We run spraying trials in seedling greenhouses, where people now walk the aisles with a knapsack sprayer.
We need a self-driving, battery-powered spraying robot that treats the benches on both sides of an aisle.

1. **Number.** 50 a year, for our own trial houses.
2. **Room.** Aisles are 600 mm wide between benches up to 900 mm high. Above the benches it may be 1.05 m wide when it isn't spraying. While driving it may be 1.25 m long and 1.8 m high. It needs 40 mm of floor clearance.
3. **Driving.** At least 0.7 m/s, with no rails or wires in the floor. It must turn round in a crossing 1.4 m wide.
4. **Load.** 50 litres of spray liquid. Empty, it may weigh 160 kg.
5. **Spraying.** Nozzles must reach 600 mm to each side of the aisle's middle, at any height from 1.15 to 1.4 m. Height and direction are set by the robot. Each side needs 0.5 L/min at 3 bar and switches separately. Our nozzles have G1/4 female threads.
6. **Endurance.** 3 hours on a charge, on a 24 V system.
7. **Rough handling.** It must survive a 200 N hand push backwards on the outermost end of its folded-in spraying gear, at any height, and 200 N downwards on anything that projects at the front. What reaches beyond the 1.05 m width while spraying must give way unharmed if it catches on something.
8. **Surroundings.** Up to 40 °C, very humid, with spray drift everywhere. A leaking hose must not wet the electrics.
9. **Safety.** Emergency stops within reach at the front, at the rear and on top. One person must be able to push a dead robot away with 150 N.
10. **Upkeep.** Battery, pump and electrics must be reachable without taking the body off. The tank must empty by gravity.

# The design

**What the brief adds up to**

I plan on 155 kg empty and 205 kg full. The hard cases are a full robot turning on the spot, a 200 N push on the raised boom, and a leak beside live electronics. Positions below are from the point on the floor midway between the wheels.

**Design decisions**

1. **Turn by skidding.** Steered front wheels at 30° on a 450 mm wheelbase put the rear axle's middle on a radius of 450/tan 30° = 779 mm. The robot's front outer corner would then sweep a circle of about 2.5 m. Four fixed, driven wheels let it turn about its middle. The farthest point, the lidar's visor, is about 585 mm out, so the circle is 1.17 m.

2. **Size the drives for the scrub.** At a friction of 0.9, turning takes at most 0.9 × 205 × 9.81 × 0.225 = 407 N m. Over the 452 mm track that is 901 N a side, or 57 N m at each 254 mm wheel. Each 200 W servomotor gives 0.64 × 50 × 0.9 = 29 N m continuously through its 50:1 gearbox, and 80 N m at peak. Turns therefore use the peak rating and must be short. Straight ahead, 3000 rpm gives 60 rpm at the wheel, or 0.8 m/s.

3. **Carry each wheel on its own bearings.** Two 6205 bearings, 25 mm between centres, sit in a housing outside the chassis wall. The wheel's middle is 66 mm out. With a full tank, a rear wheel's 628 N load and 565 N of scrub at the ground put up to (628 × 58.5 + 565 × 127)/25 = 4.3 kN on the outer bearing, against a static rating of 7.8 kN. The gearbox only supplies torque. Its hollow output takes a keyed axle, which can be drawn out sideways.

4. **Liquid behind, electrics ahead.** A tank in the middle would keep the balance constant, but would split the dry space in two. The tank goes at the rear, its middle 274 mm back. The 9 kg battery lies low over the front axle as a counterweight. That alone would put the empty robot's centre of gravity an estimated 35 mm ahead of the middle, and a forward push on the raised boom would lift the rear wheels at 141 × 9.81 × (0.225 − 0.035)/1.554 = 169 N. Three steel plates welded to the tub's floor, 14 kg in all and 200 mm back, therefore bring the centre to (141 × 35 − 14 × 200)/155 = 14 mm ahead. A full tank moves it to (50 × 274 − 155 × 14)/205 = 56 mm behind. A sealed bulkhead parts the two bays.

5. **Make leaks run outdoors.** The pump stands in a stainless tray, and the manifold's ports lie above it. Two 16 mm drains lead down outside the chassis tub. No hose enters the cabinet. The mast's hoses and head cable pass through a sealed 28 mm duct, which also drains the mast into the tray.

6. **Raise the boom on a telescopic mast.** A carriage on a fixed mast would leave its guides and hose loop in the spray. Instead a 76 mm aluminium tube slides in a 90 mm one, both with 3 mm walls, for 350 mm. Acetal guides bear it. A brass key in a closed keyway stops rotation and overtravel.
   - A Tr16 × 4 screw at 150 rpm lifts at 10 mm/s. Its lead angle is atan(4/(π × 14)) = 5.2°, and a worm gear stands behind it, so it needs no brake.
   - Lift force is limited to 400 N. After weight and friction, an estimated 210 N is left at a boom's end if it lifts against an obstacle.
   - Hoses and cable form five-turn spirals above the screw. They stretch from 110 to 460 mm.

7. **Check the mast for the push.** Fully raised, the head's axis is 1554 mm up. At the duct's window, 351 mm up, 200 N gives 241 N m. In the bored tube, 90 over 84.8 mm, that is 16 MPa gross. Four times as much at the window's edge would still be moderate for 6063-T6. The push also twists the inner tube with 200 × 0.46 = 92 N m, which the brass key takes.

8. **Put a short lance under each end of a cross boom.** One rigid boom long enough for the reach would be at least 1.2 m wide and would not fit the 1.05 m limit. The boom is 920 mm wide, and the lances trail behind it when they aren't spraying. Swung out, each nozzle's orifice is 420 + 235 + 21 = 676 mm from the middle. The boom tilts 90° either way to aim the spray.

9. **Let the lances slip, and keep the boom rigid.** Tilt and both swings use the same 5 N m worm gearmotor with an 18:54 gear pair, for about 14 N m. Two lances of about 0.25 kg, at most 0.2 m from the tilt axis, need only 2 × 0.25 × 9.81 × 0.2 = 1 N m. Tolerance rings slip at 15 N m, so with the boom level, a lance swung out yields to 15/0.235 = 64 N along the aisle at its elbow. An absolute sensor on each spindle still knows the angle afterwards. The liquid enters through a rotary elbow, so swinging a lance twists no hose.

10. **Size the liquid circuit for stirring too.** Two nozzles take 1.2 L/min of the pump's 5. A regulator returns the surplus to the tank as a stirring jet. Each lance has its own valve. A full tank lasts 50/1.2 = 42 minutes.

11. **Make every stop remove power.** Three mushroom buttons act through a two-channel relay. It drops the contactor and the motors' torque, and spring brakes close. A key switch lifts the brakes for pushing, fed from the battery or the charge socket. Each brake also has a hand release behind a hatch.

12. **Find the way with a lidar.** It stands on a shelf at the front, its window about 400 mm up, under a 4 mm visor. A load of 200 N at the visor's edge bends it with 200 × 107 = 21.4 N m, or 73 MPa over its 110 mm width.

**Making 50 a year**

- Chassis, body and hood: laser-cut, folded and welded steel, 1.5 to 3 mm for most sheets. No press tools are needed, so bends are straight and facets flat.
- Deck, hatches, doors and boom sheets: 5052 aluminium, to save weight.
- Tray, tank bars, lances and spindles: stainless steel, because they meet the liquid.
- Axles, wheel hubs and cross shaft: turned C45. Gears: hobbed 42CrMo4.
- Head, mast fittings and boom hubs: turned or milled 6061.
- Manifold and mast guides: machined acetal.
- Tank: rotation-moulded HDPE, 5 mm thick. It is the one part with a mould, because it needs a seamless shape with ribs and ledges.
- Bought: motors, gearboxes, battery, tyres, bearings, seals, lead screw, pump, valves, sensors, computer and switches.

**Assembly and service**

1. Weld and coat the chassis.
2. Build the mast round its screw, with hoses and cable threaded in the open, and bolt it down.
3. Fit lift motor, gearmotors, axle units and drivers.
4. Lower the deck over the mast. Add frame, bulkhead, tray, pump, manifold and tank, and test for leaks.
5. Fit the electronics. Lower body and hood as one unit.
6. Fit the head, then booms and lances, wheels and battery.
7. Close the hatches, test the stops and home lift and tilt.

The battery leaves through the front hatch. The hood opens 50° over pump and tank. Side and front doors reach the electrics.

**Check against the brief**

- Volume: met; only the tank needs a mould.
- Width: met, about 530 mm at bench level and 920 above, with the lances trailing.
- Length and height: met, 1110 mm, and 1627 mm fully raised with the boom level. Trailing lances tilted straight up would reach 1.84 m, so the mast must be lowered to drive like that.
- Floor clearance: met, 52 mm under the end plates.
- Speed: met by gearing, 0.8 m/s. Driving without rails: to be tested.
- Turning: 1.17 m by geometry; to be tested with a full tank on dry floors, where the scrub is greatest.
- 50 litres: to be tested by filling. The inside is 338 × 346 × 442 mm, or 51.7 litres before ledges, corners and ribs are counted, so there is almost no spare room; the net volume must be known before the mould is made.
- Empty mass: 155 kg estimated, of which the parts make 138, the ballast 14, and leads, hoses and paint about 3; to be weighed.
- Reach and height: met, 676 mm, and 1.10 to 1.45 m with the boom level. Direction: met by the tilt; beyond 58° the lances must also swing 15° downwards from straight out to bring the orifices to 1.15 m.
- Flow: met by nozzle rating, 0.6 L/min a side at 3 bar, with separate valves. G1/4 threads: met.
- Three hours: to be tested. 1024 Wh allows 341 W on average.
- Push on the boom: strength to be tested; stability not yet shown at full height. **Weak spot:** there is little to spare. A full robot of 205 kg lifts its front wheels at 205 × 9.81 × (0.225 − 0.056)/1.554 = 219 N. Pushed forwards, an empty one lifts its rear wheels at 155 × 9.81 × (0.225 − 0.014)/1.554 = 206 N. The boom has no breakaway. Drives therefore ramp at 0.1 g and stop if an end rises. Weight and balance are still estimates, so a pull on the raised boom, with the tank full and then empty, must confirm both; if either falls short, the wheelbase must grow.
- 200 N at the front: 73 MPa in the visor; to be tested with its wall.
- Caught lance: met with the boom level, between the swing's end stops, since 64 N puts about 125 MPa into the tube's threaded root, against a yield strength of 205; missed with the boom tilted steeply. **Weak spot:** the swing's axis then points along the aisle, so its clutch cannot slip and the lance can bend. The same holds for a hard push up or down with the boom level. Each lance needs a spring joint at its root that yields every way before the tube bends; whether the nozzle then sways has to be tested.
- Leaks: to be tested for the cabinet; missed in head and booms, where hoses run beside motors and sensors. It is missed in the wet bay too: the pump's motor, valve coils and sensors stand among the hoses, and must be sealed or shielded. The hoses must run outside head and booms to outside swivels; where they leave the mast, clear of the tilt motor, and their slack for tilting have to be worked out.
- Heat, humidity and drift: to be tested. The closed cabinet should run about 12 K above the air, or at 52 °C; how hot motors and drivers make the closed tub has to be worked out.
- Emergency stops: met, at all three places. The front one sits on the sloping control panel, 612 mm up, because a hand-operated stop belongs at least 600 mm above the floor, and the front wall below the panel is too low. The brakes close without a ramp, so whether a stop at full speed tips the robot has to be calculated.
- Pushing when dead: up to 142 N estimated, which leaves little to spare; to be tested with a full tank, once the maker has given the gearboxes' drag when driven from the wheels.
- Access: met, with the battery behind a 290 × 219 mm opening, the pump under the hood, and the electrics behind openings of 310 × 148 and 125 × 150 mm. Draining: met, since the cock lies 35 mm below the tank's floor.

The spring joints, the outside hoses and the wet bay's shielding aren't yet in the model that follows. All must be in before the 50 are built.

design.py (build123d, millimetres) builds the pieces and their assembly, and ends with product, the parts list, where each made piece names the folder of its shop programs. Its other words: bodies: what moves as one, the first standing still; joins: how the copies of a body hold; joints: a tree, each at 0 in the pose drawn; stops: copies that meet at the end of a range; loops: pins that close a linkage; couples: gears, screws, belts and cables; rolls: how it runs on the floor; cables: drawn only; order: each copy with the way it comes from, and how far; show: about six seconds of the product at work; along: threaded on before the wire is fixed; carries: the load of its use; yearly: how many are made in a year; spec: the ratings, loads, sizes and flows of such a product; drives: what moves each axis; tools: tool points with their payload. Part 1 of 5:

FILE: design.py
"""Greenhouse spraying robot: skid-steered chassis, tank, telescopic mast, tilting boom and two swinging lances."""

from functools import cache
from itertools import pairwise
from math import acos, atan2, cos, degrees, hypot, pi, radians, sin, tan

from build123d import *


# ---------------------------------------------------------------- wheels and chassis
TYRE_D = 254
AXLE_X = 225
AXLE_Z = TYRE_D / 2
ARCH_R = 143
CHASSIS_X = 458  # half length
CHASSIS_Y = 252  # half width
CHASSIS_LOW = 66
CHASSIS_TOP = 312
SKIRT_T = 2
SKIRT_CORNER = 14  # inside radius
SKIRT_RETURN = 212  # where the skirts meet the end plates
SKIRT_LIP = 30
SKIRT_SCREW_X, END_SCREW_X, SKIRT_SCREW_Z = 15, 415, 74
STAY_W, END_STAY_W, STAY_TOP = 48, 24, 89
TUB_T = 3
WALL_Y = 160  # outer face of the tub's walls
TUB_LIP = 204
TUB_BOLT_Y = 186
HATCH_T, HATCH_Y, HATCH_Z, HATCH_WAY_Y, HATCH_WAY_TOP = 2, 180, (52, 308), 145, 290  # in both ends of the chassis
HATCH_ROWS, HATCH_SCREW_Y = (61, 140, 220, 299), 57  # screws all round
TOW_Y, TOW_Z, TOW_T, TOW_H = 197, 110, 8, 24  # a tapped block for the towing eye behind each end plate
VALVE_HOLE, TUB_VALVE_X = 12, 400  # one-way drains in the floors of tub and booms
DECK_T = 4
DECK_TOP = CHASSIS_TOP + DECK_T
DECK_SEAL_Y, DECK_SEAL_W, DECK_FOAM, DECK_GROOVE = 167.5, 8, 3, 2  # under the deck, over the tub's lips and end plates

# Heights along an axle are measured outward from the tub's wall.
RIM_D, RIM_LIP_D, RIM_FACE = 156, 168, 96
RIM_BACK, RIM_WEB, BAND_T, BAND_GRIP = 36, 76, 3, 0.2
DISC_D, DISC_T, DISC_SEAT, DISC_PCD = 146, 3, 92, 132
HUB_FROM, HUB_TO = 53, 84
WHEEL_HUB_D, HUB_FLANGE_D, HUB_FLANGE, HUB_PCD = 36, 68, 8, 54
AXLE_D, AXLE_SEAL_D = 20, 30
AXLE_FROM, AXLE_TO, AXLE_THREAD, AXLE_WASHER = -72, HUB_TO - 0.5, (8, 20), (9, 28, 3)
AXLE_KEY_W, AXLE_KEY_DEEP, AXLE_KEYWAY = 6, 3.5, 12.8  # DIN 6885
AXLE_GROOVE, HOUSING_GROOVE = (23.9, -1.3, 0), (55, -2.15, 0)  # DIN 471 and 472: diameter, from, to
AXLE_KEYS = {"gearbox": (-40, 32), "hub": (68.5, 28)}  # middle and length
WHEEL_BEARING = (25, 52, 15)  # 6205
BEARING_GAP = 10
BEARINGS_TO = 2 * WHEEL_BEARING[2] + BEARING_GAP
WHEEL_SEAL = (AXLE_SEAL_D, 47, 7)
HOUSING_PILOT, HOUSING_D, HOUSING_FLANGE_D, HOUSING_PCD = 60, 64, 98, 80
HOUSING_FROM, HOUSING_FLANGE, HOUSING_TO = -7, 10, 50
GEARBOX, GEARBOX_W = 90, 70
DRIVER_X, DRIVER_Z, DRIVER_PITCH = 88, 140, 140
BATTERY_X, BATTERY = 308, (240, 160, 170)  # over the front axle, where it balances the full tank
BATTERY_PLUG_X, BATTERY_PLUG, BATTERY_TRAY_H = 64, (24, 48, 20), 12  # the plug is on the pack's top, ahead of the bar
BATTERY_PAD, BATTERY_GAP = 5, 3.5  # foam, and the gap that it fills
BAR_W, BAR_H, BAR_T = 30, 16, 2  # hold-down bars
BALLAST_X, BALLAST, BALLAST_PLATES = -200, (380, 130, 12), 3  # between the drain valves, clear of the gearmotors' and drivers' ways out
BATTERY_LOW = CHASSIS_LOW + TUB_T + SKIRT_T
BATTERY_TOP = BATTERY_LOW + BATTERY[2]
BATTERY_FRONT = BATTERY_X + BATTERY[0] / 2

# ---------------------------------------------------------------- body and hood
SKIN = 1.5  # sheet, and its inside bend radius
WELD_GAP = 0.1
REAR, FRONT, HALF = -495, 472, 260
BAND_TOP = 465
SEAM_X, SEAM_GAP = 44, 3
CABINET_TOP = 752
KNEE_X = 195  # where the panel starts to slope and the cheeks turn in
NOSE_Z, NOSE_HALF = 565, 210
WEDGE_LOW = 515
HOOD_LOW, HOOD_TOP, HOOD_HALF = 468, 800, 205
SHOULDER_Z = 552
CREASE_X = -340
BROW_X = -95  # where the hood's top starts to slope
FOOT_LIP, BAND_LIP, REAR_LIP = 32, 15, 16.5  # inward flanges
BODY_BOLTS_X, BODY_BOLT_Y = (-390, -40, 40, 390), 238
TRIM_SCREW_X, TRIM_SCREW_Z = 449, 383
FILLER_X, FILLER_HOLE = -313, 135
DISPLAY, DISPLAY_AT = (220, 290, 5), 195  # bezel, and its middle down the slope
BUTTON_AT, BUTTON_PITCH, BUTTONS = 48, 38, 6
LIDAR_X, LIDAR_Z, LIDAR_D, LIDAR_H = 525, 366, 96, 84
VISOR_X, VISOR_TOP, VISOR_W = 583, 459, 110
SHELF_X, SHELF_W = 573, 98
BRACKET_T = 3
LIDAR_T, LIDAR_LEG, LIDAR_SCREW_DROP, LIDAR_PLATE_T = 4, 45, 18, 6
DOOR_X, DOOR_Z, DOOR_LAP, DOOR_GAP = (110, 420), (342, 490), 18, 2  # the opening, on the far side
FRONT_DOOR_Y, FRONT_DOOR_Z = (-205, -80), (345, 495)  # the opening
HINGE_D, HINGE_L, HINGE_LEAF, KNUCKLES = 6, 480, 20, 8
HOOD_OPEN = 50
LOCK_Z, LOCK_CAM, LOCK_SQUARE, LOCK_HANDLE, LOCK_TURN = 486, 23, 6, 32, 180
CAM_T, CAM_HUB_R, CAM_R, CAM_DRAW = 4, 14, 54, 4.5
KEEPER_Z, KEEPER_D = 448, 8
LOCK_RAIL, LOCK_RAIL_L = (30, 15), 440  # tubes behind lock and keeper
HOOD_FOAM, HOOD_FOAM_GAP, HOOD_LIP = 5, 3.3, 12
STRUT_Y, STRUT_EYE, STRUT_SHOULDER = 218, 8, 12
STRUT_LOW, STRUT_HIGH = (-165, 380), (-60, 765)  # pins
ISOLATOR_X, SOCKET_X, SWITCH_Z = 335, 280, 605  # on the far cheek, within the body's width
TOP_STOP, FRONT_STOP, REAR_STOP = (115, 190), (250, 184), (175, 750)  # x and y, down the slope and y, then y and z
RELEASE_AT = (95, 385)  # the key switch that lifts the brakes, in the front wall

# ---------------------------------------------------------------- frame and wet bay
TUBE, TUBE_WALL = 25, 1.5
POST_Y, FRAME_TOP = 212, 715
SILL_T, SILL_X, SILL_Y = 4, (66, 255), (172, 227)
BRACE_Z, BRACE_ANGLE = 520, 35
BULKHEAD_GAP, BULKHEAD_FOAM, BULKHEAD_SEAL = 3.7, 5, 6  # all round its edge; the seal's height, and its width behind the sheet
TRAY_X, TRAY_Y, TRAY_H = (-95.5, 57), 200, 20
TRAY_TOP = DECK_TOP + SKIN
TANK_X, TANK_Y, TANK_TOP = (-448, -100), 178, 770  # 50 litres; its rear wall may bulge 7 and stands 17 from the keeper pin
TANK_MIDDLE = sum(TANK_X) / 2
LEDGE_X, LEDGE_Y, LEDGE_H, LEDGE_R, LEDGE_ROOT = (-375, -187), 222, 45, 10, 8  # its floor reaches out over the wheel arches
PAN_T, PAN_H, PAN_PLAY, TANK_ROD_Y = 2, 40, 1.5, 190
TANK_LOW = DECK_TOP + PAN_T
DRAIN_D, DRAIN_Y, DRAINS_X = 16, 186, (-428, 0)  # from pan and tray to the ground, outside the tub
TANK_WALL, TANK_R, NECK_D, NECK_OPENING = 5, 40, 110, 90
TANK_RIB_R, TANK_RIB_DEEP = 40, 8
TANK_BARS_X, TANK_BAR_Z = (-400, -162), TANK_TOP - 4  # the bars lie in grooves
TANK_PORTS = {"outlet": (121, 376, 22), "stirrer": (80, 425, 13), "return": (0, 690, 13), "level": (-110, 425, 13)}  # y, z, hole
COCK_Y, COCK_Z = 194, 283  # the drain cock, under the body's tail
SUMP_AT, BOSS_D, OUTLET_BOSS, SUMP_BOSS = (-345, COCK_Y), 33, 6, 14  # the tank's drain, outside the tub, and the bosses' heights
COCK_BODY, COCK_BORE, TAIL_D, TAIL_L = 24, 9, 12, 20
CAP_R, CAP_RECESS_R, CAP_RECESS, CAP_BAR = 62, 42, 18, 14
PUMP_X, PUMP_Y = -15, -95
MANIFOLD, MANIFOLD_Z, GALLERY_Z, GALLERY_D = (36, 200, 62), 540, 13, 10
VALVE_Y, TOP_PORT_Y = 50, 80
G14, G14_PITCH, G14_CORE, PORT_DEEP, PORT_DRILLED = 13.16, 1.337, 11.8, 11, 17  # G1/4
G18, G18_PITCH, G18_CORE = 9.73, 0.907, 8.8  # G1/8
G38, G38_PITCH, G38_L = 16.66, 1.337, 10  # G3/8

# ---------------------------------------------------------------- mast
MAST_X = 138
OUTER_D, INNER_D, MAST_WALL = 90, 76, 3
COLLAR_TOP, COLLAR_LIP, COLLAR_SLEEVE = 1102, 10, 64
COLLAR_SCREW_Z = 1078
FOOT_RING_D, FOOT_RING_H = 102, 10
MAST_HOLE, CABINET_HOLE = 98, 95
TUBE_SEAT = 84.8  # bored in both ends of the outer tube
INNER_SEAT = 70.8  # bored in both ends of the inner tube
INNER_PLAY = 0.4  # over the inner tube: it is cold drawn to EN 754-7, within 0.15, and its powder adds 0.12
GUIDE_PLAY = 0.9  # covers the scatter of the extruded bore
STEADY_T, STEADY_R, STEADY_HOLE, STEADY_SCREW_Y, RIVET_NUT = 6, 58, 90.8, 60, (9, 13, 1.5)
LIFT_DOWN, LIFT_UP = 200, 150
PEDESTAL_TOP, PEDESTAL_T, LIFT_GEARBOX_H = 276, 8, 44
FOOT, FOOT_T, FOOT_BOLTS, FOOT_TOP = 144, 12, 120, 338
THRUST_BEARING, THRUST_Z = (12, 28, 8), 320  # 6001
FOOT_BOSS_D, FOOT_BOSS_TOP, FOOT_SEAL, THRUST_SHIM = 38, 350, (16, 28, 7), 2
DUCT_D, DUCT_WALL, DUCT_Z, DUCT_X = 28, 1.2, 351, (50, 100)  # from over the drip tray to the mast's floor
DUCT_HOLE, DUCT_SQUEEZE, DUCT_FLAT = 33, 0.8, 37.5  # its seals, and the flat on the foot that makes room for one
SCREW_D, SCREW_LEAD, SCREW_TOP = 16, 4, 845  # Tr16 x 4
NUT_D, NUT_FLANGE_D, NUT_FLANGE, NUT_PCD = 28, 48, 10, 38
INNER_LOW, CARRIER_Z, CARRIER_H = 580, 655, 30
MAGNET_Z = INNER_LOW + 8
KEY_Z, KEY_L, KEY_W, KEYWAY_W, KEYWAY_DEEP = 1060, 50, 10, 10.1, 1.8  # on the far side
LOOM_R, LOOM_ANGLES, MAST_DRAIN_ANGLES = 29, (120, 240, 180), (60, 300)  # left hose, right hose and cable; the nut carrier's drains
LOOM_D, LOOM_WALL, LOOM_LOW, LOOM_TOP = 9, 0.5, 370, 850  # the fixed tubes that lead them past screw and nut
HOLDER_BORE, HOLDER_T = 44, 8
TIP_D, TIP_SEAT, TIP_MOUTH = 69.4, 7, 5  # the spacer on the tubes' tips: how far it reaches below and above them
SPIRAL_R, SPIRAL_TURNS, SPIRAL_Z = 26, 5, (870, 1180)
UNION_R, UNION_ANGLES, UNION_D, UNION_PLATE_T = 21, (30, 330, 180), 12, 8  # where the spirals end, in the head's neck
UNION_HOLE = UNION_D + 0.2
UNION_Z, HEAD_PLUG_Z = (-16, 20), (-45, 16)  # the ends of the unions and of the plug, from the plate's underside
OUTER_BORE, INNER_BORE = OUTER_D - 2 * MAST_WALL, INNER_D - 2 * MAST_WALL
OUTER_LOW, OUTER_TOP = PEDESTAL_TOP + FOOT_T, COLLAR_TOP - COLLAR_LIP
RAIL_FRONT = MAST_X - OUTER_D / 2 - 2
BULKHEAD_X = RAIL_FRONT - TUBE - SKIN  # its rear face

# ---------------------------------------------------------------- head, boom and lances
HEAD_Z = 1404
DRUM_D, DRUM_HALF, DRUM_EDGE = 145, 52, 6
INDEX_R, INDEX_W, INDEX_DEEP = (44, 60), 26, 0.5  # the mark that the tilt is read by
DRUM_BORE, DRUM_REGISTER, DRUM_INSIDE, COVER_SEAM = 134, 135, 39, 44
COVER_GROOVE = (132.7, 40.5, 42.7)  # squeezes a 1.5 mm cord by 23 per cent: diameter, from, to
NECK_TOP, NECK_SHOULDER, NECK_SPIGOT, NECK_END, NECK_BORE = -58, -73, -110, -162, 62  # below the head's axis
NECK_TAIL_D = 69  # below the spigot the neck runs on past the tilt motor
NECK_SCREW_Z = -82
HEAD_BEARING, HEAD_SEAL = (25, 37, 7), (25, 33, 4)  # 6805
COVER_END_ROOM = 0.2  # behind the cover's bearing, so that the cover's screws never clamp the pair through the balls
SHAFT_END, SHAFT_BORE, SHAFT_BODY = 90, 16, 28
CLUTCH_D, CLUTCH_BORE, CLUTCH_COLLAR_D, CLUTCH_COLLAR = 30, 32, 36, (15, 23)
WINDOW_Z, WINDOW_L, WINDOW_W = -21.5, 32, 13
FAIRLEAD_L, FAIRLEAD_THROAT, FAIRLEAD_W, FAIRLEAD_TOP = 22, 10, 21, 18  # the bush in that window
FLARE_FROM, FLARE_R = 9, 11.5  # its flanks
HEAD_HOSE, SWING_LEAD, LINE_OFFSET, PLUG_D, PLUG_L = 4, 4.5, 2.5, 17.5, 10  # side by side in the shaft, and the plugs in its ends
HOSE_PLANES, LEAD_PLANES, LOOP_R, LOOP_TOP = (-14, -29), (-19, -24), 63.5, 45  # the left and the right one's loops in the drum
HUB_KEY_W, HUB_KEY_H, HUB_KEY_L, HUB_KEY_DEEP = 5, 3, 28, 1.9  # DIN 6885-3
MODULE, PINION_TEETH, GEAR_TEETH, GEAR_W, BACKLASH = 1, 18, 54, 8, 0.08
GEAR_CENTRES = MODULE * (PINION_TEETH + GEAR_TEETH) / 2
PINION_HUB_D, PINION_FROM, PINION_TEETH_FROM, PINION_TO = 15, 4, 11, 21  # from the motor's face
MOTOR_SHAFT, MOTOR_FLAT, MOTOR_PILOT, MOTOR_HOLES, MOTOR_PLATE_T = 8, 3, 13, 28, 3
TILT_MOTOR_FACE, PILLAR_R, PILLAR_ANGLES = 11, 54, (0, 110, 250)
HOME_PIN_Z = 19
STOP_R, STOP_ANGLE, STOP_D, STOP_SLOT, STOP_SLOT_DEEP, STOP_DEEP = 26, 22, 8, 8.6, 5, 13.5  # behind the boom's root
TILT_RANGE, HUB_HALF = 90, 40
TILT_POSE = -3
BOOM_FROM, BOOM_TO, BOOM_W, BOOM_H, BOOM_EDGE = 54, 460, 96, 66, 10
BOOM_FLOOR_T, BOOM_LIP = 3, 24
BOOM_FOAM, BOOM_GAP = 1.5, 1  # the cover's seal, and the gap that it fills
BOOM_LAND, BOOM_END_T, BOOM_TONGUE = 5, 2, 4  # the seal's lands on hub and end cap, and the cap
TONGUE_PLAY = 0.4  # each side of the cap's tongue, since the folded floor's width scatters by 0.5
BOOM_SCREWS_Y, BOOM_VALVE_Y = range(66, 447, 76), 200
BOOM_LOW = -BOOM_H / 2
BOOM_FLOOR = BOOM_LOW + BOOM_FLOOR_T
SWING_Y = 420
SWING_BEARING, SWING_SEAL = (15, 28, 7), (18, 24, 4)  # 6902
SWING_BEARINGS_Z = (-37, -11)  # one on each side of the gear
SWING_HOUSING_D, SWING_HOUSING_H, SWING_PCD, SWING_PILOT = 46, 12, 40, 32
SWING_MOTOR_FACE, SWING_GEAR_Z, SWING_HUB_D, SPINDLE_TOP = -8, -27, 26, 6
SWING_CLUTCH = (16.5, -23, -11)  # the tolerance ring's seat: diameter, from, to
SWING_STOP_R, SWING_STOP_D, SWING_STOP_DEEP, SWING_SLOT, SWING_SLOT_DEEP, SWING_RANGE = 16.5, 5, 10.5, 5.6, 3, 180
SENSOR_Z, SENSOR_D, SENSOR_H, SENSOR_PITCH, SENSOR_FLAT = -2, 34, 7, 43, 6.7  # the angle sensor on the spindle
SWIVEL_H, SWIVEL_REACH, SWIVEL_TURN = 15, 19, 70
SPINDLE_HEAD_D, SPINDLE_HEAD, SPINDLE_FLAT, SPINDLE_BORE = 42, (-68, -46), 18, 6
LANCE_Z, LANCE_D, LANCE_BORE, LANCE_FROM, LANCE_TO = -57, 12, 6, 4, 212
LANCE_THREADS = (21, 14)  # M12 x 1, at the spindle and at the elbow
ELBOW_X, NOZZLE_LEAN, NOZZLE_SEAT = 235, 25, 20

# ---------------------------------------------------------------- electrics
PLATE_X, PLATE_Y, PLATE_TOP, PLATE_T = (268, 434), 166, 338, 2
BOARD, BOARD_AT, BOARD_HOLES, BOARD_LIFT = (100, 150, 1.6), (377, 80), (90, 140), 8
PLUGS = {  # on the controller
    "supply": (-41, -52), "pump": (-41, -36), "lift": (-41, -14), "head": (-41, 20), "valves": (-41, 50),
    "power": (-14, -66), "stop": (42, -57), "sensors": (-8, 67), "limits": (22, 67), "panel": (42, 38), "drivers": (42, -22),
    "computer": (42, -42),
}
COMPUTER_AT, CONVERTER_AT, IMU_AT, RELAY_AT = (372, -82), (290, -95), (292, 20), (292, 108)
MAIN_FUSE_AT, CONTACTOR_AT, FUSE_BLOCK_AT = (118, 110), (215, -122), (205, 135)
DECK_WAYS = {"plus": (168, 87), "minus": (168, -87), "lift": (258, 66), "left": (235, 40), "right": (235, -40)}
LEAD_HOLE, HARNESS_HOLE = 16, 40  # for the first three ways, and for the last two
HARNESS = {"front": (7, 9, 0), "rear": (7, -9, 0), "CAN": (4, 0, -9), "torque off": (5, 0, 9)}  # diameter, ahead, outboard
WET_WAYS = {"head": (75, 416), "pump": (-170, 460), "stop": (115, 660), "left": (105, 474), "right": (-130, 444)}  # in the bulkhead
WET_HOLE, WET_LEADS = 25, [(4, -4, -3), (4, 0, 4), (4, 4, -3)]  # three leads in each of the last two: diameter, y, z

# ---------------------------------------------------------------- shop standards
UP, DOWN, AHEAD, ASTERN, LEFT, RIGHT = (0, 0, 1), (0, 0, -1), (1, 0, 0), (-1, 0, 0), (0, 1, 0), (0, -1, 0)
SIDES = (1, -1)  # left, right
CLEAR = {3: 3.4, 4: 4.5, 5: 5.5, 6: 6.6, 8: 9}
PITCH = {3: 0.5, 4: 0.7, 5: 0.8, 6: 1, 8: 1.25}
CLINCH_HOLE = {3: 4.2, 4: 5.4, 5: 6.4, 6: 8.7}
STANDOFF_HOLE = 7.1
DOWEL_DRILL, DOWEL_HOLE = {4: 3.8, 5: 4.8, 8: 7.8}, {4: 3.98, 5: 4.98, 8: 7.98}  # drilled, then reamed
LEAD_IN = -0.5  # a chamfer, as the third number of a corner
EDGE_BREAK = 0.3  # chamfered or brushed on deck, doors, hatches, chassis and covers; their edges are drawn square
K6 = 0.01  # the interference of a bearing ring
SLIP = 0.03  # a keyed hub on its shaft
RING_SQUEEZE = 0.05  # of a tolerance ring
PILOT = 0.1  # a spigot in its bore
CUT = Mode.SUBTRACT


# ================================================================ places


def seat(point, normal=UP, x=None):
    """A place on a face, with z pointing out of it."""
    return Location(Plane(point, x_dir=x, z_dir=normal))


def polar(radius, angle, z=0):
    return Vector(radius * cos(radians(angle)), radius * sin(radians(angle)), z)


def bolt_circle(radius, angles, z, normal=UP):
    return [seat(polar(radius, angle, z), normal) for angle in angles]


def radial(radius, angles, z):
    return [seat(polar(radius, angle, z), polar(1, angle), UP) for angle in angles]


def grid(xs, ys, z, normal=UP):
    return [seat((x, y, z), normal) for x in xs for y in ys]


def both(half, middle=0):
    return (middle + half, middle - half)


def sunk(seats, depth):
    return [place * Pos(0, 0, -depth) for place in seats]


def behind(seats, depth):
    """The same places on the far face of a sheet or stack."""
    return [place * Rot(180, 0, 0) for place in sunk(seats, depth)]


def on(frames, seats):
    return [frame * place for frame in frames for place in seats]


def facet_place(corners, side):
    """Where a flat facet lies. Its corners are given for the right side; on the left it lies turned over."""
    a, b, c = (Vector(x, -side * y, z) for x, y, z in corners[:3])
    plane = Plane(a, x_dir=b - a, z_dir=(b - a).cross(c - a))
    return Location(plane.offset(-SKIN) if side < 0 else plane)


WHEELS = [seat((end * AXLE_X, side * WALL_Y, AXLE_Z), (0, side, 0), (end, 0, 0)) for end in SIDES for side in SIDES]
HOUSING_SCREWS = bolt_circle(HOUSING_PCD / 2, range(45, 360, 90), HOUSING_FLANGE)
DISC_SCREWS = bolt_circle(DISC_PCD / 2, range(30, 360, 60), DISC_SEAT + DISC_T)
RIM_SCREWS = bolt_circle(HUB_PCD / 2, range(30, 360, 60), HUB_TO)
DRIVERS = [seat((end * DRIVER_X, side * (WALL_Y - TUB_T), DRIVER_Z), (0, -side, 0), (end, 0, 0)) for end in SIDES for side in SIDES]
DRIVER_SCREWS = on(DRIVERS, grid(both(DRIVER_PITCH / 2), [0], 3))
HALF_TURNS = [Rot(0, 0, 0), Rot(0, 0, 180)]
ENDS = on(HALF_TURNS, [seat((CHASSIS_X - SKIRT_T, 0, 0), AHEAD, LEFT)])
HATCH = ((-HATCH_Y, HATCH_Y), HATCH_Z)
HATCH_WAY = [(low + DOOR_LAP, high - DOOR_LAP) for low, high in HATCH]  # inside its seal
HATCH_FACE = SKIRT_T + DOOR_GAP + HATCH_T
HATCH_SCREWS = grid(both(HATCH_Y - DOOR_LAP / 2), HATCH_ROWS, HATCH_FACE) + grid(both(HATCH_SCREW_Y), HATCH_ROWS[::3], HATCH_FACE)
TOW = Pos(-TOW_Y, TOW_Z, SKIRT_T)
SKIRT_SCREWS = [seat((x, -CHASSIS_Y, SKIRT_SCREW_Z), RIGHT) for x in both(SKIRT_SCREW_X)]
END_SCREWS = [seat((x, -CHASSIS_Y, SKIRT_SCREW_Z), RIGHT) for x in both(END_SCREW_X)]
BATTERY_SCREWS = grid([BATTERY_FRONT + 15], both(40), CHASSIS_LOW + TUB_T + BRACKET_T)
TUB_VALVES = grid([-TUB_VALVE_X, 0], [0], CHASSIS_LOW + TUB_T)
PAN_SCREWS = grid([TANK_MIDDLE], (*both(60), *both(140)), TANK_LOW)  # under the ribs of the tank's floor
DRAINS = grid(DRAINS_X, both(DRAIN_Y), TANK_LOW)
SUMP = seat((*SUMP_AT, TANK_LOW), DOWN, ASTERN)
LEAD_GROMMETS = [Pos(*DECK_WAYS[way], DECK_TOP) for way in ("plus", "minus", "lift")]
DECK_GROMMETS = [Pos(*DECK_WAYS[way], DECK_TOP) * turn for way, turn in zip(("left", "right"), HALF_TURNS)]
DRAIN_GROMMET = Pos(*SUMP_AT, DECK_TOP)
DRAIN_COCK = seat((-CHASSIS_X, COCK_Y, COCK_Z), ASTERN, LEFT)
TANK_RODS = grid(TANK_BARS_X, both(TANK_ROD_Y), TANK_LOW)
SILL_SCREWS = grid((110, 230), both(TUB_BOLT_Y), DECK_TOP + SILL_T)
PLATE_SCREWS = grid((290, 412), both(TUB_BOLT_Y), DECK_TOP + PLATE_T)
TUB_NUTS = [seat((p.position.X, p.position.Y, CHASSIS_TOP - TUB_T), DOWN) for p in TANK_RODS + SILL_SCREWS + PLATE_SCREWS]
BODY_SCREWS = grid(BODY_BOLTS_X, both(BODY_BOLT_Y), CHASSIS_TOP - SKIRT_T, DOWN)
CORNER_SCREWS = grid([TRIM_SCREW_X], both(222), DECK_TOP + BRACKET_T)
TRIM_SCREWS = [seat((TRIM_SCREW_X, side * HALF, TRIM_SCREW_Z), (0, side, 0)) for side in SIDES]

PANEL_SLOPE = degrees(atan2(CABINET_TOP - NOSE_Z, FRONT - KNEE_X))
CHEEK_TURN = degrees(atan2(HALF - NOSE_HALF, FRONT - KNEE_X))
HOOD_SLOPE = degrees(atan2(HOOD_TOP - CABINET_TOP, SEAM_X - BROW_X))
HOOD_FRONT = SEAM_X - SEAM_GAP / 2
PANEL = Pos(KNEE_X, 0, CABINET_TOP) * Rot(0, PANEL_SLOPE, 0)
SCREEN = PANEL * Pos(DISPLAY_AT, 0, 0)
DISPLAY_SCREWS = grid(both(70), both(DISPLAY[1] / 2 - 6), -SKIN, DOWN)
BUTTON_SEATS = [PANEL * Pos(BUTTON_AT, (k - (BUTTONS - 1) / 2) * BUTTON_PITCH, 0) for k in range(BUTTONS)]
ISOLATOR, SOCKET = (seat((x, HALF - (x - KNEE_X) * tan(radians(CHEEK_TURN)), SWITCH_Z), polar(1, 90 - CHEEK_TURN), UP) for x in (ISOLATOR_X, SOCKET_X))
STOPS = [Pos(*TOP_STOP, CABINET_TOP), PANEL * Pos(*FRONT_STOP, 0), seat((REAR, *REAR_STOP), ASTERN)]
RELEASE = seat((FRONT, *RELEASE_AT), AHEAD)
HINGE = Pos(SEAM_X, 0, CABINET_TOP)
LOCK = seat((REAR, 0, LOCK_Z), ASTERN, UP)
LOCK_SCREW = seat((0, 0, -LOCK_CAM - CAM_T), DOWN)
LOCK_RAILS = [seat((REAR + SKIN + WELD_GAP + LOCK_RAIL[1] / 2, -LOCK_RAIL_L / 2, z), LEFT, UP) for z in (LOCK_Z, KEEPER_Z)]  # y ahead
DOOR = seat((0, HALF, 0), LEFT, ASTERN)  # x astern, y up
DOOR_WAY = ([-x for x in DOOR_X[::-1]], DOOR_Z)
FRONT_DOOR = seat((FRONT, 0, 0), AHEAD, LEFT)  # x to the left, y up
FRONT_DOOR_WAY = (FRONT_DOOR_Y, FRONT_DOOR_Z)


def lapped(span, lap):
    return (span[0] - lap, span[1] + lap)


def door_screws(way, between=()):
    return grid((*lapped(way[0], DOOR_LAP / 2), *between), lapped(way[1], DOOR_LAP / 2), DOOR_GAP + HATCH_T)


DOOR_SCREWS, FRONT_DOOR_SCREWS = door_screws(DOOR_WAY, [-sum(DOOR_X) / 2]), door_screws(FRONT_DOOR_WAY)
LIDAR = Pos(LIDAR_X, 0, LIDAR_Z)
LIDAR_SCREWS = bolt_circle(30, (0, 120, 240), -LIDAR_T, DOWN)
LIDAR_WAY = seat((FRONT, 0, LIDAR_Z + 14), AHEAD)
SHELF_SCREWS = [seat((FRONT + LIDAR_T, y, LIDAR_Z - LIDAR_SCREW_DROP), AHEAD) for y in both(34)]
VISOR_SCREWS = [seat((FRONT + LIDAR_T, y, VISOR_TOP - LIDAR_SCREW_DROP), AHEAD) for y in both(42)]
WEDGE = [(KNEE_X, -HALF, NOSE_Z), (FRONT, -HALF, WEDGE_LOW), (FRONT, -NOSE_HALF, NOSE_Z)]
SHOULDER = [(REAR, -HALF, HOOD_LOW), (HOOD_FRONT, -HALF, HOOD_LOW), (CREASE_X, -HOOD_HALF, SHOULDER_Z), (REAR, -HOOD_HALF, SHOULDER_Z)]


def strut_length(opened):
    arm = Vector(STRUT_HIGH[0] - SEAM_X, 0, STRUT_HIGH[1] - CABINET_TOP).rotate(Axis.Y, opened)
    return (HINGE.position + arm - Vector(STRUT_LOW[0], 0, STRUT_LOW[1])).length


STRUT_WAY = Vector(STRUT_HIGH[0] - STRUT_LOW[0], 0, STRUT_HIGH[1] - STRUT_LOW[1]).normalized()
STRUTS = [seat((STRUT_LOW[0], side * STRUT_Y, STRUT_LOW[1]), STRUT_WAY, LEFT) for side in SIDES]
STRUT_SEAT = STRUT_Y + STRUT_SHOULDER / 2
STRUT_PINS = [seat((x, side * STRUT_SEAT, z), (0, -side, 0), AHEAD) for x, z in (STRUT_LOW, STRUT_HIGH) for side in SIDES]

MAST = Pos(MAST_X, 0, 0)
FOOT_SCREWS = grid(both(FOOT_BOLTS / 2), both(FOOT_BOLTS / 2), OUTER_LOW)
LIFT_MOTOR_SCREWS = grid(both(25), both(25), PEDESTAL_TOP - PEDESTAL_T - LIFT_GEARBOX_H, DOWN)
OUTER_SCREWS = radial(OUTER_D / 2, range(0, 360, 90), OUTER_LOW + 14)
GUIDE_SCREWS = radial(INNER_D / 2, (0, 100, 260), CARRIER_Z + CARRIER_H / 2)
NUT_SCREWS = bolt_circle(NUT_PCD / 2, range(45, 360, 90), CARRIER_Z - NUT_FLANGE, DOWN)
CARRIER_WAYS = bolt_circle(LOOM_R, LOOM_ANGLES + MAST_DRAIN_ANGLES, CARRIER_Z, DOWN)
LOOM_SEATS = bolt_circle(LOOM_R, LOOM_ANGLES, LOOM_LOW + HOLDER_T)
HOLDER_SCREWS = radial(OUTER_D / 2, range(90, 360, 120), LOOM_LOW + HOLDER_T / 2)
TIP_MOUTHS = bolt_circle(LOOM_R, LOOM_ANGLES, LOOM_TOP + TIP_MOUTH)
UNIONS = bolt_circle(UNION_R, UNION_ANGLES, NECK_END)
UNION_SCREWS = radial(NECK_TAIL_D / 2, range(0, 360, 120), NECK_END + UNION_PLATE_T / 2)
DUCT_WINDOW = radial(OUTER_D / 2, [180], DUCT_Z)[0]
LIMIT_SWITCHES = [radial(OUTER_D / 2, [270], MAGNET_Z + lift)[0] for lift in (-LIFT_DOWN, LIFT_UP)]
MAGNET = radial(INNER_D / 2, [270], MAGNET_Z)[0]
COLLAR_SCREW = radial(OUTER_D / 2, [270], COLLAR_SCREW_Z)[0]
KEY_SCREWS = [radial(OUTER_D / 2, [90], z)[0] for z in both(15, KEY_Z)]
NECK_SCREWS = radial(INNER_D / 2, range(30, 180, 30), NECK_SCREW_Z)
RAIL_Z, POST_X, STEADY_Z = FRAME_TOP - TUBE / 2, RAIL_FRONT - TUBE / 2, FRAME_TOP + RIVET_NUT[2]
STEADY_SEATS = grid([POST_X], both(STEADY_SCREW_Y), STEADY_Z + STEADY_T)

NECK = Pos(MAST_X, 0, HEAD_Z)
HEAD = seat((MAST_X, 0, HEAD_Z), LEFT, UP)  # x up, y ahead, z along the tilt axis
SHAFT = HEAD * Rot(0, 0, TILT_POSE)
TILT_MOTOR = Pos(-GEAR_CENTRES, 0, TILT_MOTOR_FACE)
MOTOR_SCREWS = grid(both(MOTOR_HOLES / 2), both(MOTOR_HOLES / 2), MOTOR_PLATE_T)
PILLARS = bolt_circle(PILLAR_R, PILLAR_ANGLES, -DRUM_INSIDE)
COVER_SCREWS = bolt_circle(PILLAR_R, PILLAR_ANGLES, DRUM_HALF)
HOME_PIN = radial(CLUTCH_COLLAR_D / 2, [0], HOME_PIN_Z)[0]
HOME_SENSOR = seat(polar(23, -55, TILT_MOTOR_FACE + MOTOR_PLATE_T))
SHAFT_PLUGS = [SHAFT * turn * Pos(0, 0, SHAFT_END - PLUG_L) for turn in (Rot(0, 0, 0), Rot(0, 180, 0))]
HUB_KEY_Z = (BOOM_FROM + SHAFT_END) / 2
BOOMS = [NECK * Rot(0, TILT_POSE, 0) * turn for turn in HALF_TURNS]
STOP_SEAT = seat((STOP_R * cos(radians(STOP_ANGLE)), BOOM_FROM, -STOP_R * sin(radians(STOP_ANGLE))), RIGHT)
HUB_SCREWS = grid(both(HUB_HALF - 7), (BOOM_FROM + BOOM_LAND + 7, SHAFT_END - 6), BOOM_LOW, DOWN)
HUB_TOP = 22
HUB_SET_SCREW = seat((0, HUB_KEY_Z, HUB_TOP))
BOOM_SCREWS = [seat((side * BOOM_W / 2, y, BOOM_LOW + 16), (side, 0, 0)) for side in SIDES for y in BOOM_SCREWS_Y]
BOOM_VALVE = Pos(0, BOOM_VALVE_Y, BOOM_FLOOR)
PIVOT = Pos(0, SWING_Y, 0)
SWING_SCREWS = bolt_circle(SWING_PCD / 2, (90, 210, 330), BOOM_FLOOR)
SWING_MOTOR = seat((0, SWING_Y - GEAR_CENTRES, SWING_MOTOR_FACE), DOWN, LEFT)
STANDOFF_SCREWS = grid(both(30), (SWING_Y + 18, SWING_Y - 68), SWING_MOTOR_FACE)
SENSOR_SCREWS = grid(both(SENSOR_PITCH / 2), [0], SENSOR_Z + 3)
SWING_STOP = seat((-SWING_STOP_R, 0, SPINDLE_HEAD[1]))
SWIVELS = [boom * PIVOT * Pos(0, 0, SPINDLE_TOP) * Rot(0, 0, 270 + side * SWIVEL_TURN) for boom, side in zip(BOOMS, SIDES)]
SWIVEL_MOUTH = seat((SWIVEL_REACH, 0, SWIVEL_H), AHEAD)
LANCES = [boom * PIVOT * turn for boom, turn in zip(BOOMS, HALF_TURNS[::-1])]  # x along the lance
LANCE_PORT = seat((SPINDLE_FLAT, 0, LANCE_Z), AHEAD, UP)
PINION_SET_SCREW = radial(PINION_HUB_D / 2, [0], (PINION_FROM + PINION_TEETH_FROM) / 2)[0]
GEARMOTORS = [HEAD * TILT_MOTOR, *on(BOOMS, [SWING_MOTOR])]
PINIONS = [GEARMOTORS[0] * Rot(0, 0, 180 / PINION_TEETH), *GEARMOTORS[1:]]
ELBOW = Pos(ELBOW_X, 0, LANCE_Z)
NOZZLE = Rot(0, 180 - NOZZLE_LEAN, 0) * Pos(0, 0, NOZZLE_SEAT)

BLOCK = Pos(BULKHEAD_X - MANIFOLD[0] / 2, 0, MANIFOLD_Z)
TOP_PORTS = grid([0], (-TOP_PORT_Y, 0, TOP_PORT_Y), MANIFOLD[2] / 2)  # inlet, dump valve, regulator
BOTTOM_PORTS = grid([0], (VALVE_Y, -VALVE_Y, 0), -MANIFOLD[2] / 2, DOWN)  # left, right, pressure sensor
BACK_PORTS = [seat((-MANIFOLD[0] / 2, y, z), ASTERN) for y, z in ((-TOP_PORT_Y, GALLERY_Z), (0, -GALLERY_Z))]  # to and from the flow meter
END_PORTS = [seat((0, side * MANIFOLD[1] / 2, z), (0, side, 0)) for side in SIDES for z in both(GALLERY_Z)]
PORTS = TOP_PORTS + BOTTOM_PORTS + BACK_PORTS + END_PORTS
MANIFOLD_SCREWS = [seat((-MANIFOLD[0] / 2, y, 0), ASTERN) for y in both(32)]
TANK_SEATS = {name: seat((TANK_X[1], y, z), AHEAD) for name, (y, z, _) in TANK_PORTS.items()}
COCKS = [seat((TANK_X[1] + OUTLET_BOSS, *TANK_PORTS["outlet"][:2]), AHEAD, UP), DRAIN_COCK]  # x along the stem
COCK_BALLS = [cock * Pos(0, 0, COCK_BODY / 2) * Rot(turn, 0, 0) for cock, turn in zip(COCKS, (0, -90))]  # open, and shut
DRAIN_UNION = behind([DRAIN_COCK], SKIRT_T)[0]
SUMP_ELBOW = SUMP * Pos(0, 0, SUMP_BOSS)
ELBOW_TAIL = seat((12, 0, TANK_LOW - SUMP_BOSS - COCK_Z), AHEAD)
FILLER = Pos(FILLER_X, 0, TANK_TOP)
PUMP = Pos(PUMP_X, PUMP_Y, TRAY_TOP)
PUMP_SCREWS = grid(both(47), both(32, -18), 12)
PUMP_INLET = seat((15, 95, 58.5), LEFT)
BULKHEAD_WAYS = {name: seat((BULKHEAD_X + SKIN, *way), AHEAD, LEFT) for name, way in WET_WAYS.items()}
DUCT_WAY = seat((BULKHEAD_X + SKIN, 0, DUCT_Z), AHEAD)
BULKHEAD_NOTCH = (BULKHEAD_X - BULKHEAD_SEAL - 1, BULKHEAD_X + SKIN + 1)  # where the body's sides are flat down to the deck

# The ears of bought boxes: where the box stands, the distance between its two screws, and the ears' thickness.
EARS = {
    "Main fuse": (Pos(*MAIN_FUSE_AT, DECK_TOP), 76, 6),
    "Contactor": (Pos(*CONTACTOR_AT, DECK_TOP), 64, 6),
    "Fuse block": (Pos(*FUSE_BLOCK_AT, DECK_TOP) * Rot(0, 0, 90), 108, 6),
    "Computer": (Pos(*COMPUTER_AT, PLATE_TOP), 144, 3),
    "Converter": (Pos(*CONVERTER_AT, PLATE_TOP), 108, 3),
    "Inertial unit": (Pos(*IMU_AT, PLATE_TOP), 48, 3),
    "Safety relay": (Pos(*RELAY_AT, PLATE_TOP), 88, 3),
}
EAR_SCREWS = [place * Pos(0, y, ear) for place, pitch, ear in EARS.values() for y in both(pitch / 2)]
DECK_BOX_SCREWS, PLATE_BOX_SCREWS = EAR_SCREWS[:6], EAR_SCREWS[6:]
BOARD_SCREWS = grid(both(BOARD_HOLES[0] / 2), (-BOARD_HOLES[1] / 2, 0, BOARD_HOLES[1] / 2), BOARD[2])
STANDOFFS = on([Pos(*BOARD_AT, PLATE_TOP - BOARD[2])], BOARD_SCREWS)


# ================================================================ features


def outline(points, plane=Plane.XY):
    """A polygon. A third number at a corner rounds it, or chamfers it if negative."""
    with BuildSketch(plane) as sketch:
        Polygon(*[p[:2] for p in points], align=None)
        for x, y, size in (p for p in points if len(p) > 2):
            corner = sketch.vertices().sort_by_distance((x, y, 0))[0]
            fillet(corner, size) if size > 0 else chamfer(corner, -size)
    return sketch.sketch


def panel(xs, ys, radius=0, plane=Plane.XY):
    corners = [(xs[0], ys[0]), (xs[1], ys[0]), (xs[1], ys[1]), (xs[0], ys[1])]
    return outline([(*corner, radius) if radius else corner for corner in corners], plane)


def slot(length, width, plane):
    with BuildSketch(plane) as sketch:
        SlotOverall(length, width)
    return sketch.sketch


def strip(points, t, radius, plane):
    """The section of a sheet that is bent along the points. The metal lies to their left."""
    line = [Vector(p) for p in points]
    ways = [(b - a).normalized() for a, b in pairwise(line)]
    lefts = [Vector(-way.Y, way.X) for way in ways]
    back = [p + (m + n) * (t / (1 + m.dot(n))) for p, m, n in zip(line, [lefts[0], *lefts], [*lefts, lefts[-1]])]
    turns = [a.cross(b).Z > 0 for a, b in pairwise(ways)]
    near = [(p.X, p.Y, radius + t * left) for p, left in zip(line[1:], turns)]
    far = [(p.X, p.Y, radius + t * (not left)) for p, left in zip(back[1:], turns)]
    ends = [(p.X, p.Y) for p in (line[0], line[-1], back[-1], back[0])]
    return outline([ends[0], *near, ends[1], ends[2], *far[::-1], ends[3]], plane)


def bend(root, width, angle, t):
    """Adds a bend of inside radius t along the x of root (y leaves the sheet, z enters the metal), and gives the plane after it."""
    hinge = Axis(root.from_local_coords((0, 0, 2 * t)), root.x_dir)
    revolve(panel((0, width), (0, t), plane=Plane(root.origin, x_dir=root.x_dir, z_dir=-root.y_dir)), hinge, angle)
    return Plane(root.location * Pos(0, 0, 2 * t) * Rot(angle, 0, 0) * Pos(0, 0, -2 * t))


def flange(root, width, height, t):
    """Adds a square flange of that outside height, and gives its plane."""
    plane = bend(root, width, 90, t)
    extrude(panel((0, width), (0, height - 2 * t), plane=plane), t)
    return plane


def turned(profile, place=Location(), mode=Mode.ADD):
    """Revolves (radius, z) corners about the z of place."""
    plane = Plane(place)
    revolve(outline(profile, Plane(plane.origin, x_dir=plane.x_dir, z_dir=-plane.y_dir)), Axis(plane.origin, plane.z_dir), mode=mode)


def block(xs, ys, zs, radius=0, mode=Mode.ADD):
    extrude(panel(xs, ys, radius, Plane.XY.offset(min(zs))), abs(zs[1] - zs[0]), mode=mode)


def rod(d, z0, z1, place=Location(), mode=Mode.ADD):
    with Locations(place * Pos(0, 0, (z0 + z1) / 2)):
        Cylinder(d / 2, abs(z1 - z0), mode=mode)


def hexagon(across, z0, z1, place=Location(), mode=Mode.ADD):
    corners = [tuple(polar(across / 2 / cos(pi / 6), angle))[:2] for angle in range(0, 360, 60)]
    extrude(outline(corners, Plane(place).offset(z0)), z1 - z0, mode=mode)


def drill(seats, d, depth, blind=False):
    """Holes from the seats inward; a blind one ends in the drill's point."""
    with Locations(*sunk(seats, depth / 2)):
        Cylinder(d / 2, depth, mode=CUT)
    if blind:
        point = d / 2 / tan(radians(59))
        with Locations(*behind(seats, depth + point / 2)):
            Cone(d / 2, 0, point, mode=CUT)


def tap(seats, d, depth):
    """Blind threads, drilled three pitches deeper."""
    drill(seats, d, depth)
    drill(seats, d - PITCH[d], depth + 3 * PITCH[d], blind=True)


def countersink(seats, d, depth):
    """For ISO 10642 heads."""
    drill(seats, CLEAR[d], depth)
    with Locations(*behind(seats, 0.31 * d)):
        Cone(1.12 * d, d / 2, 0.62 * d, mode=CUT)


def flare(seats, d):
    """A lead-in of 90 degrees at the mouths of holes."""
    with Locations(*behind(seats, d / 4)):
        Cone(d / 2, 0, d / 2, mode=CUT)


def outer_groove(d, low, high):
    turned([(d / 2, low), (d / 2 + 3, low), (d / 2 + 3, high), (d / 2, high)], mode=CUT)


def keyway(z, length, width, floor):
    """A closed keyway along z, on the +x side of a shaft."""
    extrude(slot(length, width, Plane((floor, 0, z), x_dir=UP, z_dir=AHEAD)), 2 * width, mode=CUT)

def gear_outline(teeth, plane):
    """Involute teeth of 20 degrees, the first on x."""
    pitch_r = MODULE * teeth / 2
    base, tip, root = pitch_r * cos(radians(20)), pitch_r + MODULE, pitch_r - 1.25 * MODULE

    def half_tooth(r):
        involute = [tan(a) - a for a in (radians(20), acos(min(base / r, 1)))]
        return degrees((pi * MODULE / 2 - BACKLASH) / (2 * pitch_r) + involute[0] - involute[1])

    flank = (max(base, root), pitch_r, tip)
    with BuildSketch(plane) as sketch:
        with BuildLine():
            for middle in (k * 360 / teeth for k in range(teeth)):
                for hand in SIDES:
                    ThreePointArc(*[polar(r, middle + hand * half_tooth(r)) for r in flank])
                    if base > root:
                        Line(polar(root, middle + hand * half_tooth(root)), polar(base, middle + hand * half_tooth(base)))
                ThreePointArc(*[polar(tip, middle + k * half_tooth(tip)) for k in (-1, 0, 1)])
                ThreePointArc(*[polar(root, middle + a) for a in (half_tooth(root), 180 / teeth, 360 / teeth - half_tooth(root))])
        make_face()
    return sketch.sketch


def pan(xs, ys, z, height, t):
    """A folded tray with relieved corners, open astern."""
    x0, x1, y0, y1 = xs[0] + 2 * t, xs[1] - 2 * t, ys[0] + 2 * t, ys[1] - 2 * t
    block((x0, x1), (y0, y1), (z, z + t))
    for start, along, width in (((x0 + t, y1, z), AHEAD, x1 - x0), ((x1, y1 - t, z), RIGHT, y1 - y0), ((x1 - t, y0, z), ASTERN, x1 - x0)):
        flange(Plane(start, x_dir=along, z_dir=UP), width - 2 * t, height, t)


def trough(xs, half, height, t):
    """A folded channel on the deck. Two ends, welded on all along, make it tight."""
    section = strip([(-half, height), (-half, 0), (half, 0), (half, height)], t, t, Plane((xs[0] + t, 0, DECK_TOP), x_dir=LEFT, z_dir=AHEAD))
    extrude(section, xs[1] - xs[0] - 2 * t)


def hat(crown, foot, height, t, plane):
    """The section of a hat that stands on its two feet."""
    return strip([(-foot, 0), (t - crown, 0), (t - crown, height - t), (crown - t, height - t), (crown - t, 0), (foot, 0)], t, t, plane)


def flat_corners(corners):
    """A facet's corners in its own plane."""
    plane = Plane(facet_place(corners, 1))
    return [plane.to_local_coords(Vector(x, -y, z)) for x, y, z in corners]


# ================================================================ chassis

# Holes that are drilled or tapped in a jig are listed as (seats, diameter, depth).
PEDESTAL_THREADS = [(sunk(FOOT_SCREWS, FOOT_T), 8, PEDESTAL_T), (sunk(LIFT_MOTOR_SCREWS, LIFT_GEARBOX_H), 5, PEDESTAL_T)]


def make_chassis_tub():
    lip = CHASSIS_TOP - TUB_T
    with BuildPart() as tub:
        section = strip([(-TUB_LIP, lip), (-WALL_Y, lip), (-WALL_Y, CHASSIS_LOW), (WALL_Y, CHASSIS_LOW), (WALL_Y, lip), (TUB_LIP, lip)], TUB_T, TUB_T,
                        Plane.YZ)
        extrude(section, CHASSIS_X - SKIRT_T, both=True)
        drill(WHEELS, HOUSING_PILOT + 0.3, TUB_T)
        drill(on(WHEELS, sunk(HOUSING_SCREWS, HOUSING_FLANGE)), CLEAR[6], TUB_T)
        drill(sunk(DRIVER_SCREWS, 3), CLINCH_HOLE[4], TUB_T)
        drill(TUB_NUTS + sunk(BATTERY_SCREWS, BRACKET_T), CLINCH_HOLE[6], TUB_T)
        drill(DRAINS, DRAIN_D, PAN_T + DECK_T + TUB_T)
        drill(TUB_VALVES, VALVE_HOLE, TUB_T)
        notch = HARNESS_HOLE + 3  # round the grommet of the tank's drain
        extrude(slot(2 * notch, notch, Plane((SUMP_AT[0], SUMP_AT[1] + notch / 2, lip), x_dir=LEFT, z_dir=UP)), TUB_T, mode=CUT)
    return tub.part


def make_side_skirt():
    """The right skirt; the left one is the same, turned round."""
    top, lip_half = CHASSIS_TOP - 2 * SKIRT_T, CHASSIS_X - 24
    with BuildPart() as skirt:
        plan = [(-CHASSIS_X, -SKIRT_RETURN), (-CHASSIS_X, -CHASSIS_Y), (CHASSIS_X, -CHASSIS_Y), (CHASSIS_X, -SKIRT_RETURN)]
        extrude(strip(plan, SKIRT_T, SKIRT_CORNER, Plane.XY.offset(CHASSIS_LOW)), CHASSIS_TOP - CHASSIS_LOW)
        block(both(lip_half + SKIRT_T), (-CHASSIS_Y, 0), (top - SKIRT_T, CHASSIS_TOP), mode=CUT)  # bend reliefs
        block(both(lip_half), (-CHASSIS_Y, SKIRT_T - CHASSIS_Y), (top - SKIRT_T, top))
        flange(Plane((lip_half, -CHASSIS_Y, top), x_dir=ASTERN, z_dir=LEFT), 2 * lip_half, SKIRT_LIP, SKIRT_T)
        for x in both(AXLE_X):
            extrude(slot(2 * ARCH_R + 2 * AXLE_Z, 2 * ARCH_R, Plane((x, -CHASSIS_Y, 0), x_dir=UP, z_dir=LEFT)), SKIRT_T, mode=CUT)
        drill(SKIRT_SCREWS + END_SCREWS, CLEAR[5], SKIRT_T)
        drill(BODY_SCREWS, CLEAR[6], SKIRT_T)
    return skirt.part


def make_chassis_end():
    with BuildPart() as end:
        block(both(SKIRT_RETURN), (CHASSIS_LOW, CHASSIS_TOP), (0, SKIRT_T))
        block(*HATCH, (0, SKIRT_T), 8)
        block(both(HATCH_WAY_Y), (BATTERY_LOW, HATCH_WAY_TOP), (0, SKIRT_T), 8, CUT)
        drill(sunk(HATCH_SCREWS, HATCH_T + DOOR_GAP), CLINCH_HOLE[5], SKIRT_T)
        drill([TOW], CLEAR[8], SKIRT_T)
    return end.part


def make_chassis_tail():
    """The rear end, which carries the drain cock."""
    with BuildPart() as tail:
        add(make_chassis_end())
        drill([Pos(-COCK_Y, COCK_Z, SKIRT_T)], 17, SKIRT_T)
    return tail.part


def make_chassis_hatch():
    """Battery, gearmotors, servo drivers and lift motor go in and out through the two hatches."""
    with BuildPart() as hatch:
        door_blank(HATCH_WAY, sunk(HATCH_SCREWS, SKIRT_T), (DOOR_GAP, DOOR_GAP + HATCH_T))
    return hatch.part


TOW_THREAD = (sunk([TOW], SKIRT_T), 8, TOW_T)


def make_tow_block():
    """Welded into the corner between end plate and tub."""
    with BuildPart() as plate:
        block((-TOW_Y - TOW_H / 2, -WALL_Y - WELD_GAP), both(TOW_H / 2, TOW_Z), (-TOW_T, 0))
        drill(*TOW_THREAD)
    return plate.part


def make_tow_eye():
    """DIN 580 eye bolt M8. It is kept in the tail, and screws into the front as well."""
    with BuildPart() as eye:
        turned([(0, -13), (4, -13, -1), (4, 0), (10, 0), (10, 6, -2), (0, 6)])
        with Locations((0, 0, 18)):
            Torus(14, 4, rotation=(0, 90, 0))
    return eye.part


def stay(width, screws):
    inside = SKIRT_T - CHASSIS_Y
    with BuildPart() as angle:
        extrude(strip([(-WALL_Y, STAY_TOP), (inside, STAY_TOP), (inside, CHASSIS_LOW)], TUB_T, TUB_T, Plane.YZ), width / 2, both=True)
        drill(sunk(screws, SKIRT_T), CLINCH_HOLE[5], TUB_T)
    return angle.part


def make_skirt_stay():
    return stay(STAY_W, SKIRT_SCREWS)


def make_end_stay():
    return stay(END_STAY_W, on([Pos(-END_SCREW_X, 0, 0)], END_SCREWS[:1]))


def make_mast_pedestal():
    with BuildPart() as pedestal:
        block(both(FOOT / 2), both(WALL_Y - TUB_T - WELD_GAP), (PEDESTAL_TOP - PEDESTAL_T, PEDESTAL_TOP))
        drill([Pos(0, 0, PEDESTAL_TOP)], 20, PEDESTAL_T)
        drill(grid([0], both(115), PEDESTAL_TOP), 50, PEDESTAL_T)
        for threads in PEDESTAL_THREADS:
            drill(*threads)
    return pedestal.part


def make_battery_tray():
    x, y = (size / 2 + SKIRT_T + 0.5 for size in BATTERY[:2])
    with BuildPart() as tray:
        pan((-x, x), (-y, y), 0, BATTERY_TRAY_H, SKIRT_T)
    return tray.part


def hold_down_bar(half, rods=()):
    with BuildPart() as bar:
        section = strip([(-BAR_W / 2, BAR_H), (-BAR_W / 2, 0), (BAR_W / 2, 0), (BAR_W / 2, BAR_H)], BAR_T, BAR_T, Plane.XZ)
        extrude(section, half, both=True)
        if rods:
            drill(grid([0], rods, BAR_T), CLEAR[6], BAR_T)
    return bar.part


def make_battery_bar():
    return hold_down_bar(WALL_Y - TUB_T - WELD_GAP)


def make_battery_pad():
    with BuildPart() as pad:
        block(both(10), both(70), (-BATTERY_PAD, 0))
    return pad.part


def make_battery_stop():
    floor = CHASSIS_LOW + TUB_T
    with BuildPart() as stop:
        section = strip([(BATTERY_FRONT, floor + 50), (BATTERY_FRONT, floor), (BATTERY_FRONT + 26, floor)], BRACKET_T, BRACKET_T, Plane.XZ)
        extrude(section, 55, both=True)
        drill(BATTERY_SCREWS, 8, BRACKET_T)
    return stop.part


def make_ballast_plate():
    """Three of these keep an empty robot on its rear wheels when the raised boom is pushed forwards."""
    length, width, high = BALLAST
    with BuildPart() as plate:
        block(both(length / 2), both(width / 2), (0, high), 5)
    return plate.part


def make_tank_bar():
    return hold_down_bar(TANK_ROD_Y + 10, both(TANK_ROD_Y))


DECK_THREADS = (sunk(DECK_BOX_SCREWS, 6), 4, DECK_T)
DECK_NUTS = [seat((p.position.X, p.position.Y, CHASSIS_TOP), DOWN) for p in CORNER_SCREWS + on([PUMP], PUMP_SCREWS) + PAN_SCREWS]
DECK_SEAL_X = CHASSIS_X - SKIRT_T / 2


def deck_seal(high, mode):
    half = DECK_SEAL_W / 2
    with BuildSketch(Plane.XY.offset(CHASSIS_TOP + DECK_GROOVE)) as frame:
        RectangleRounded(2 * (DECK_SEAL_X + half), 2 * (DECK_SEAL_Y + half), half)
        Rectangle(2 * (DECK_SEAL_X - half), 2 * (DECK_SEAL_Y - half), mode=CUT)
    extrude(frame.sketch, -high, mode=mode)


def make_deck(groove=True):
    """The seal's groove is routed after the blank is cut, so that deck and tub are still screwed metal to metal."""
    with BuildPart() as deck:
        block((REAR + 2, FRONT - 2), both(CHASSIS_Y), (CHASSIS_TOP, DECK_TOP), 6)
        block(lapped(BULKHEAD_NOTCH, 6), both(HALF - SKIN), (CHASSIS_TOP, DECK_TOP), 2)  # carries the bulkhead's seal out to the walls
        drill([Pos(MAST_X, 0, DECK_TOP)], MAST_HOLE, DECK_T)
        drill(LEAD_GROMMETS, LEAD_HOLE, DECK_T)
        drill([*DECK_GROMMETS, DRAIN_GROMMET], HARNESS_HOLE, DECK_T)
        drill(sunk(TUB_NUTS, TUB_T) + sunk(BODY_SCREWS, SKIRT_T), CLEAR[6], DECK_T)
        drill(DECK_NUTS, CLINCH_HOLE[5], DECK_T)
        drill(DRAINS, DRAIN_D, PAN_T + DECK_T)
        drill(*DECK_THREADS)
        if groove:
            deck_seal(DECK_GROOVE, CUT)
    return deck.part


def make_deck_seal():
    with BuildPart() as seal:
        deck_seal(DECK_FOAM, Mode.ADD)
    return seal.part


CORNER_HOLE = seat((0, HALF - SKIN - CORNER_SCREWS[0].position.Y, TRIM_SCREW_Z - DECK_TOP), LEFT)


def make_corner_bracket():
    _, reach, high = CORNER_HOLE.position
    with BuildPart() as bracket:
        extrude(strip([(-12, 0), (reach, 0), (reach, high + 12)], BRACKET_T, BRACKET_T, Plane.YZ), 12, both=True)
        drill([Pos(0, 0, BRACKET_T)], CLEAR[5], BRACKET_T)
        drill([CORNER_HOLE], CLINCH_HOLE[5], BRACKET_T)
    return bracket.part
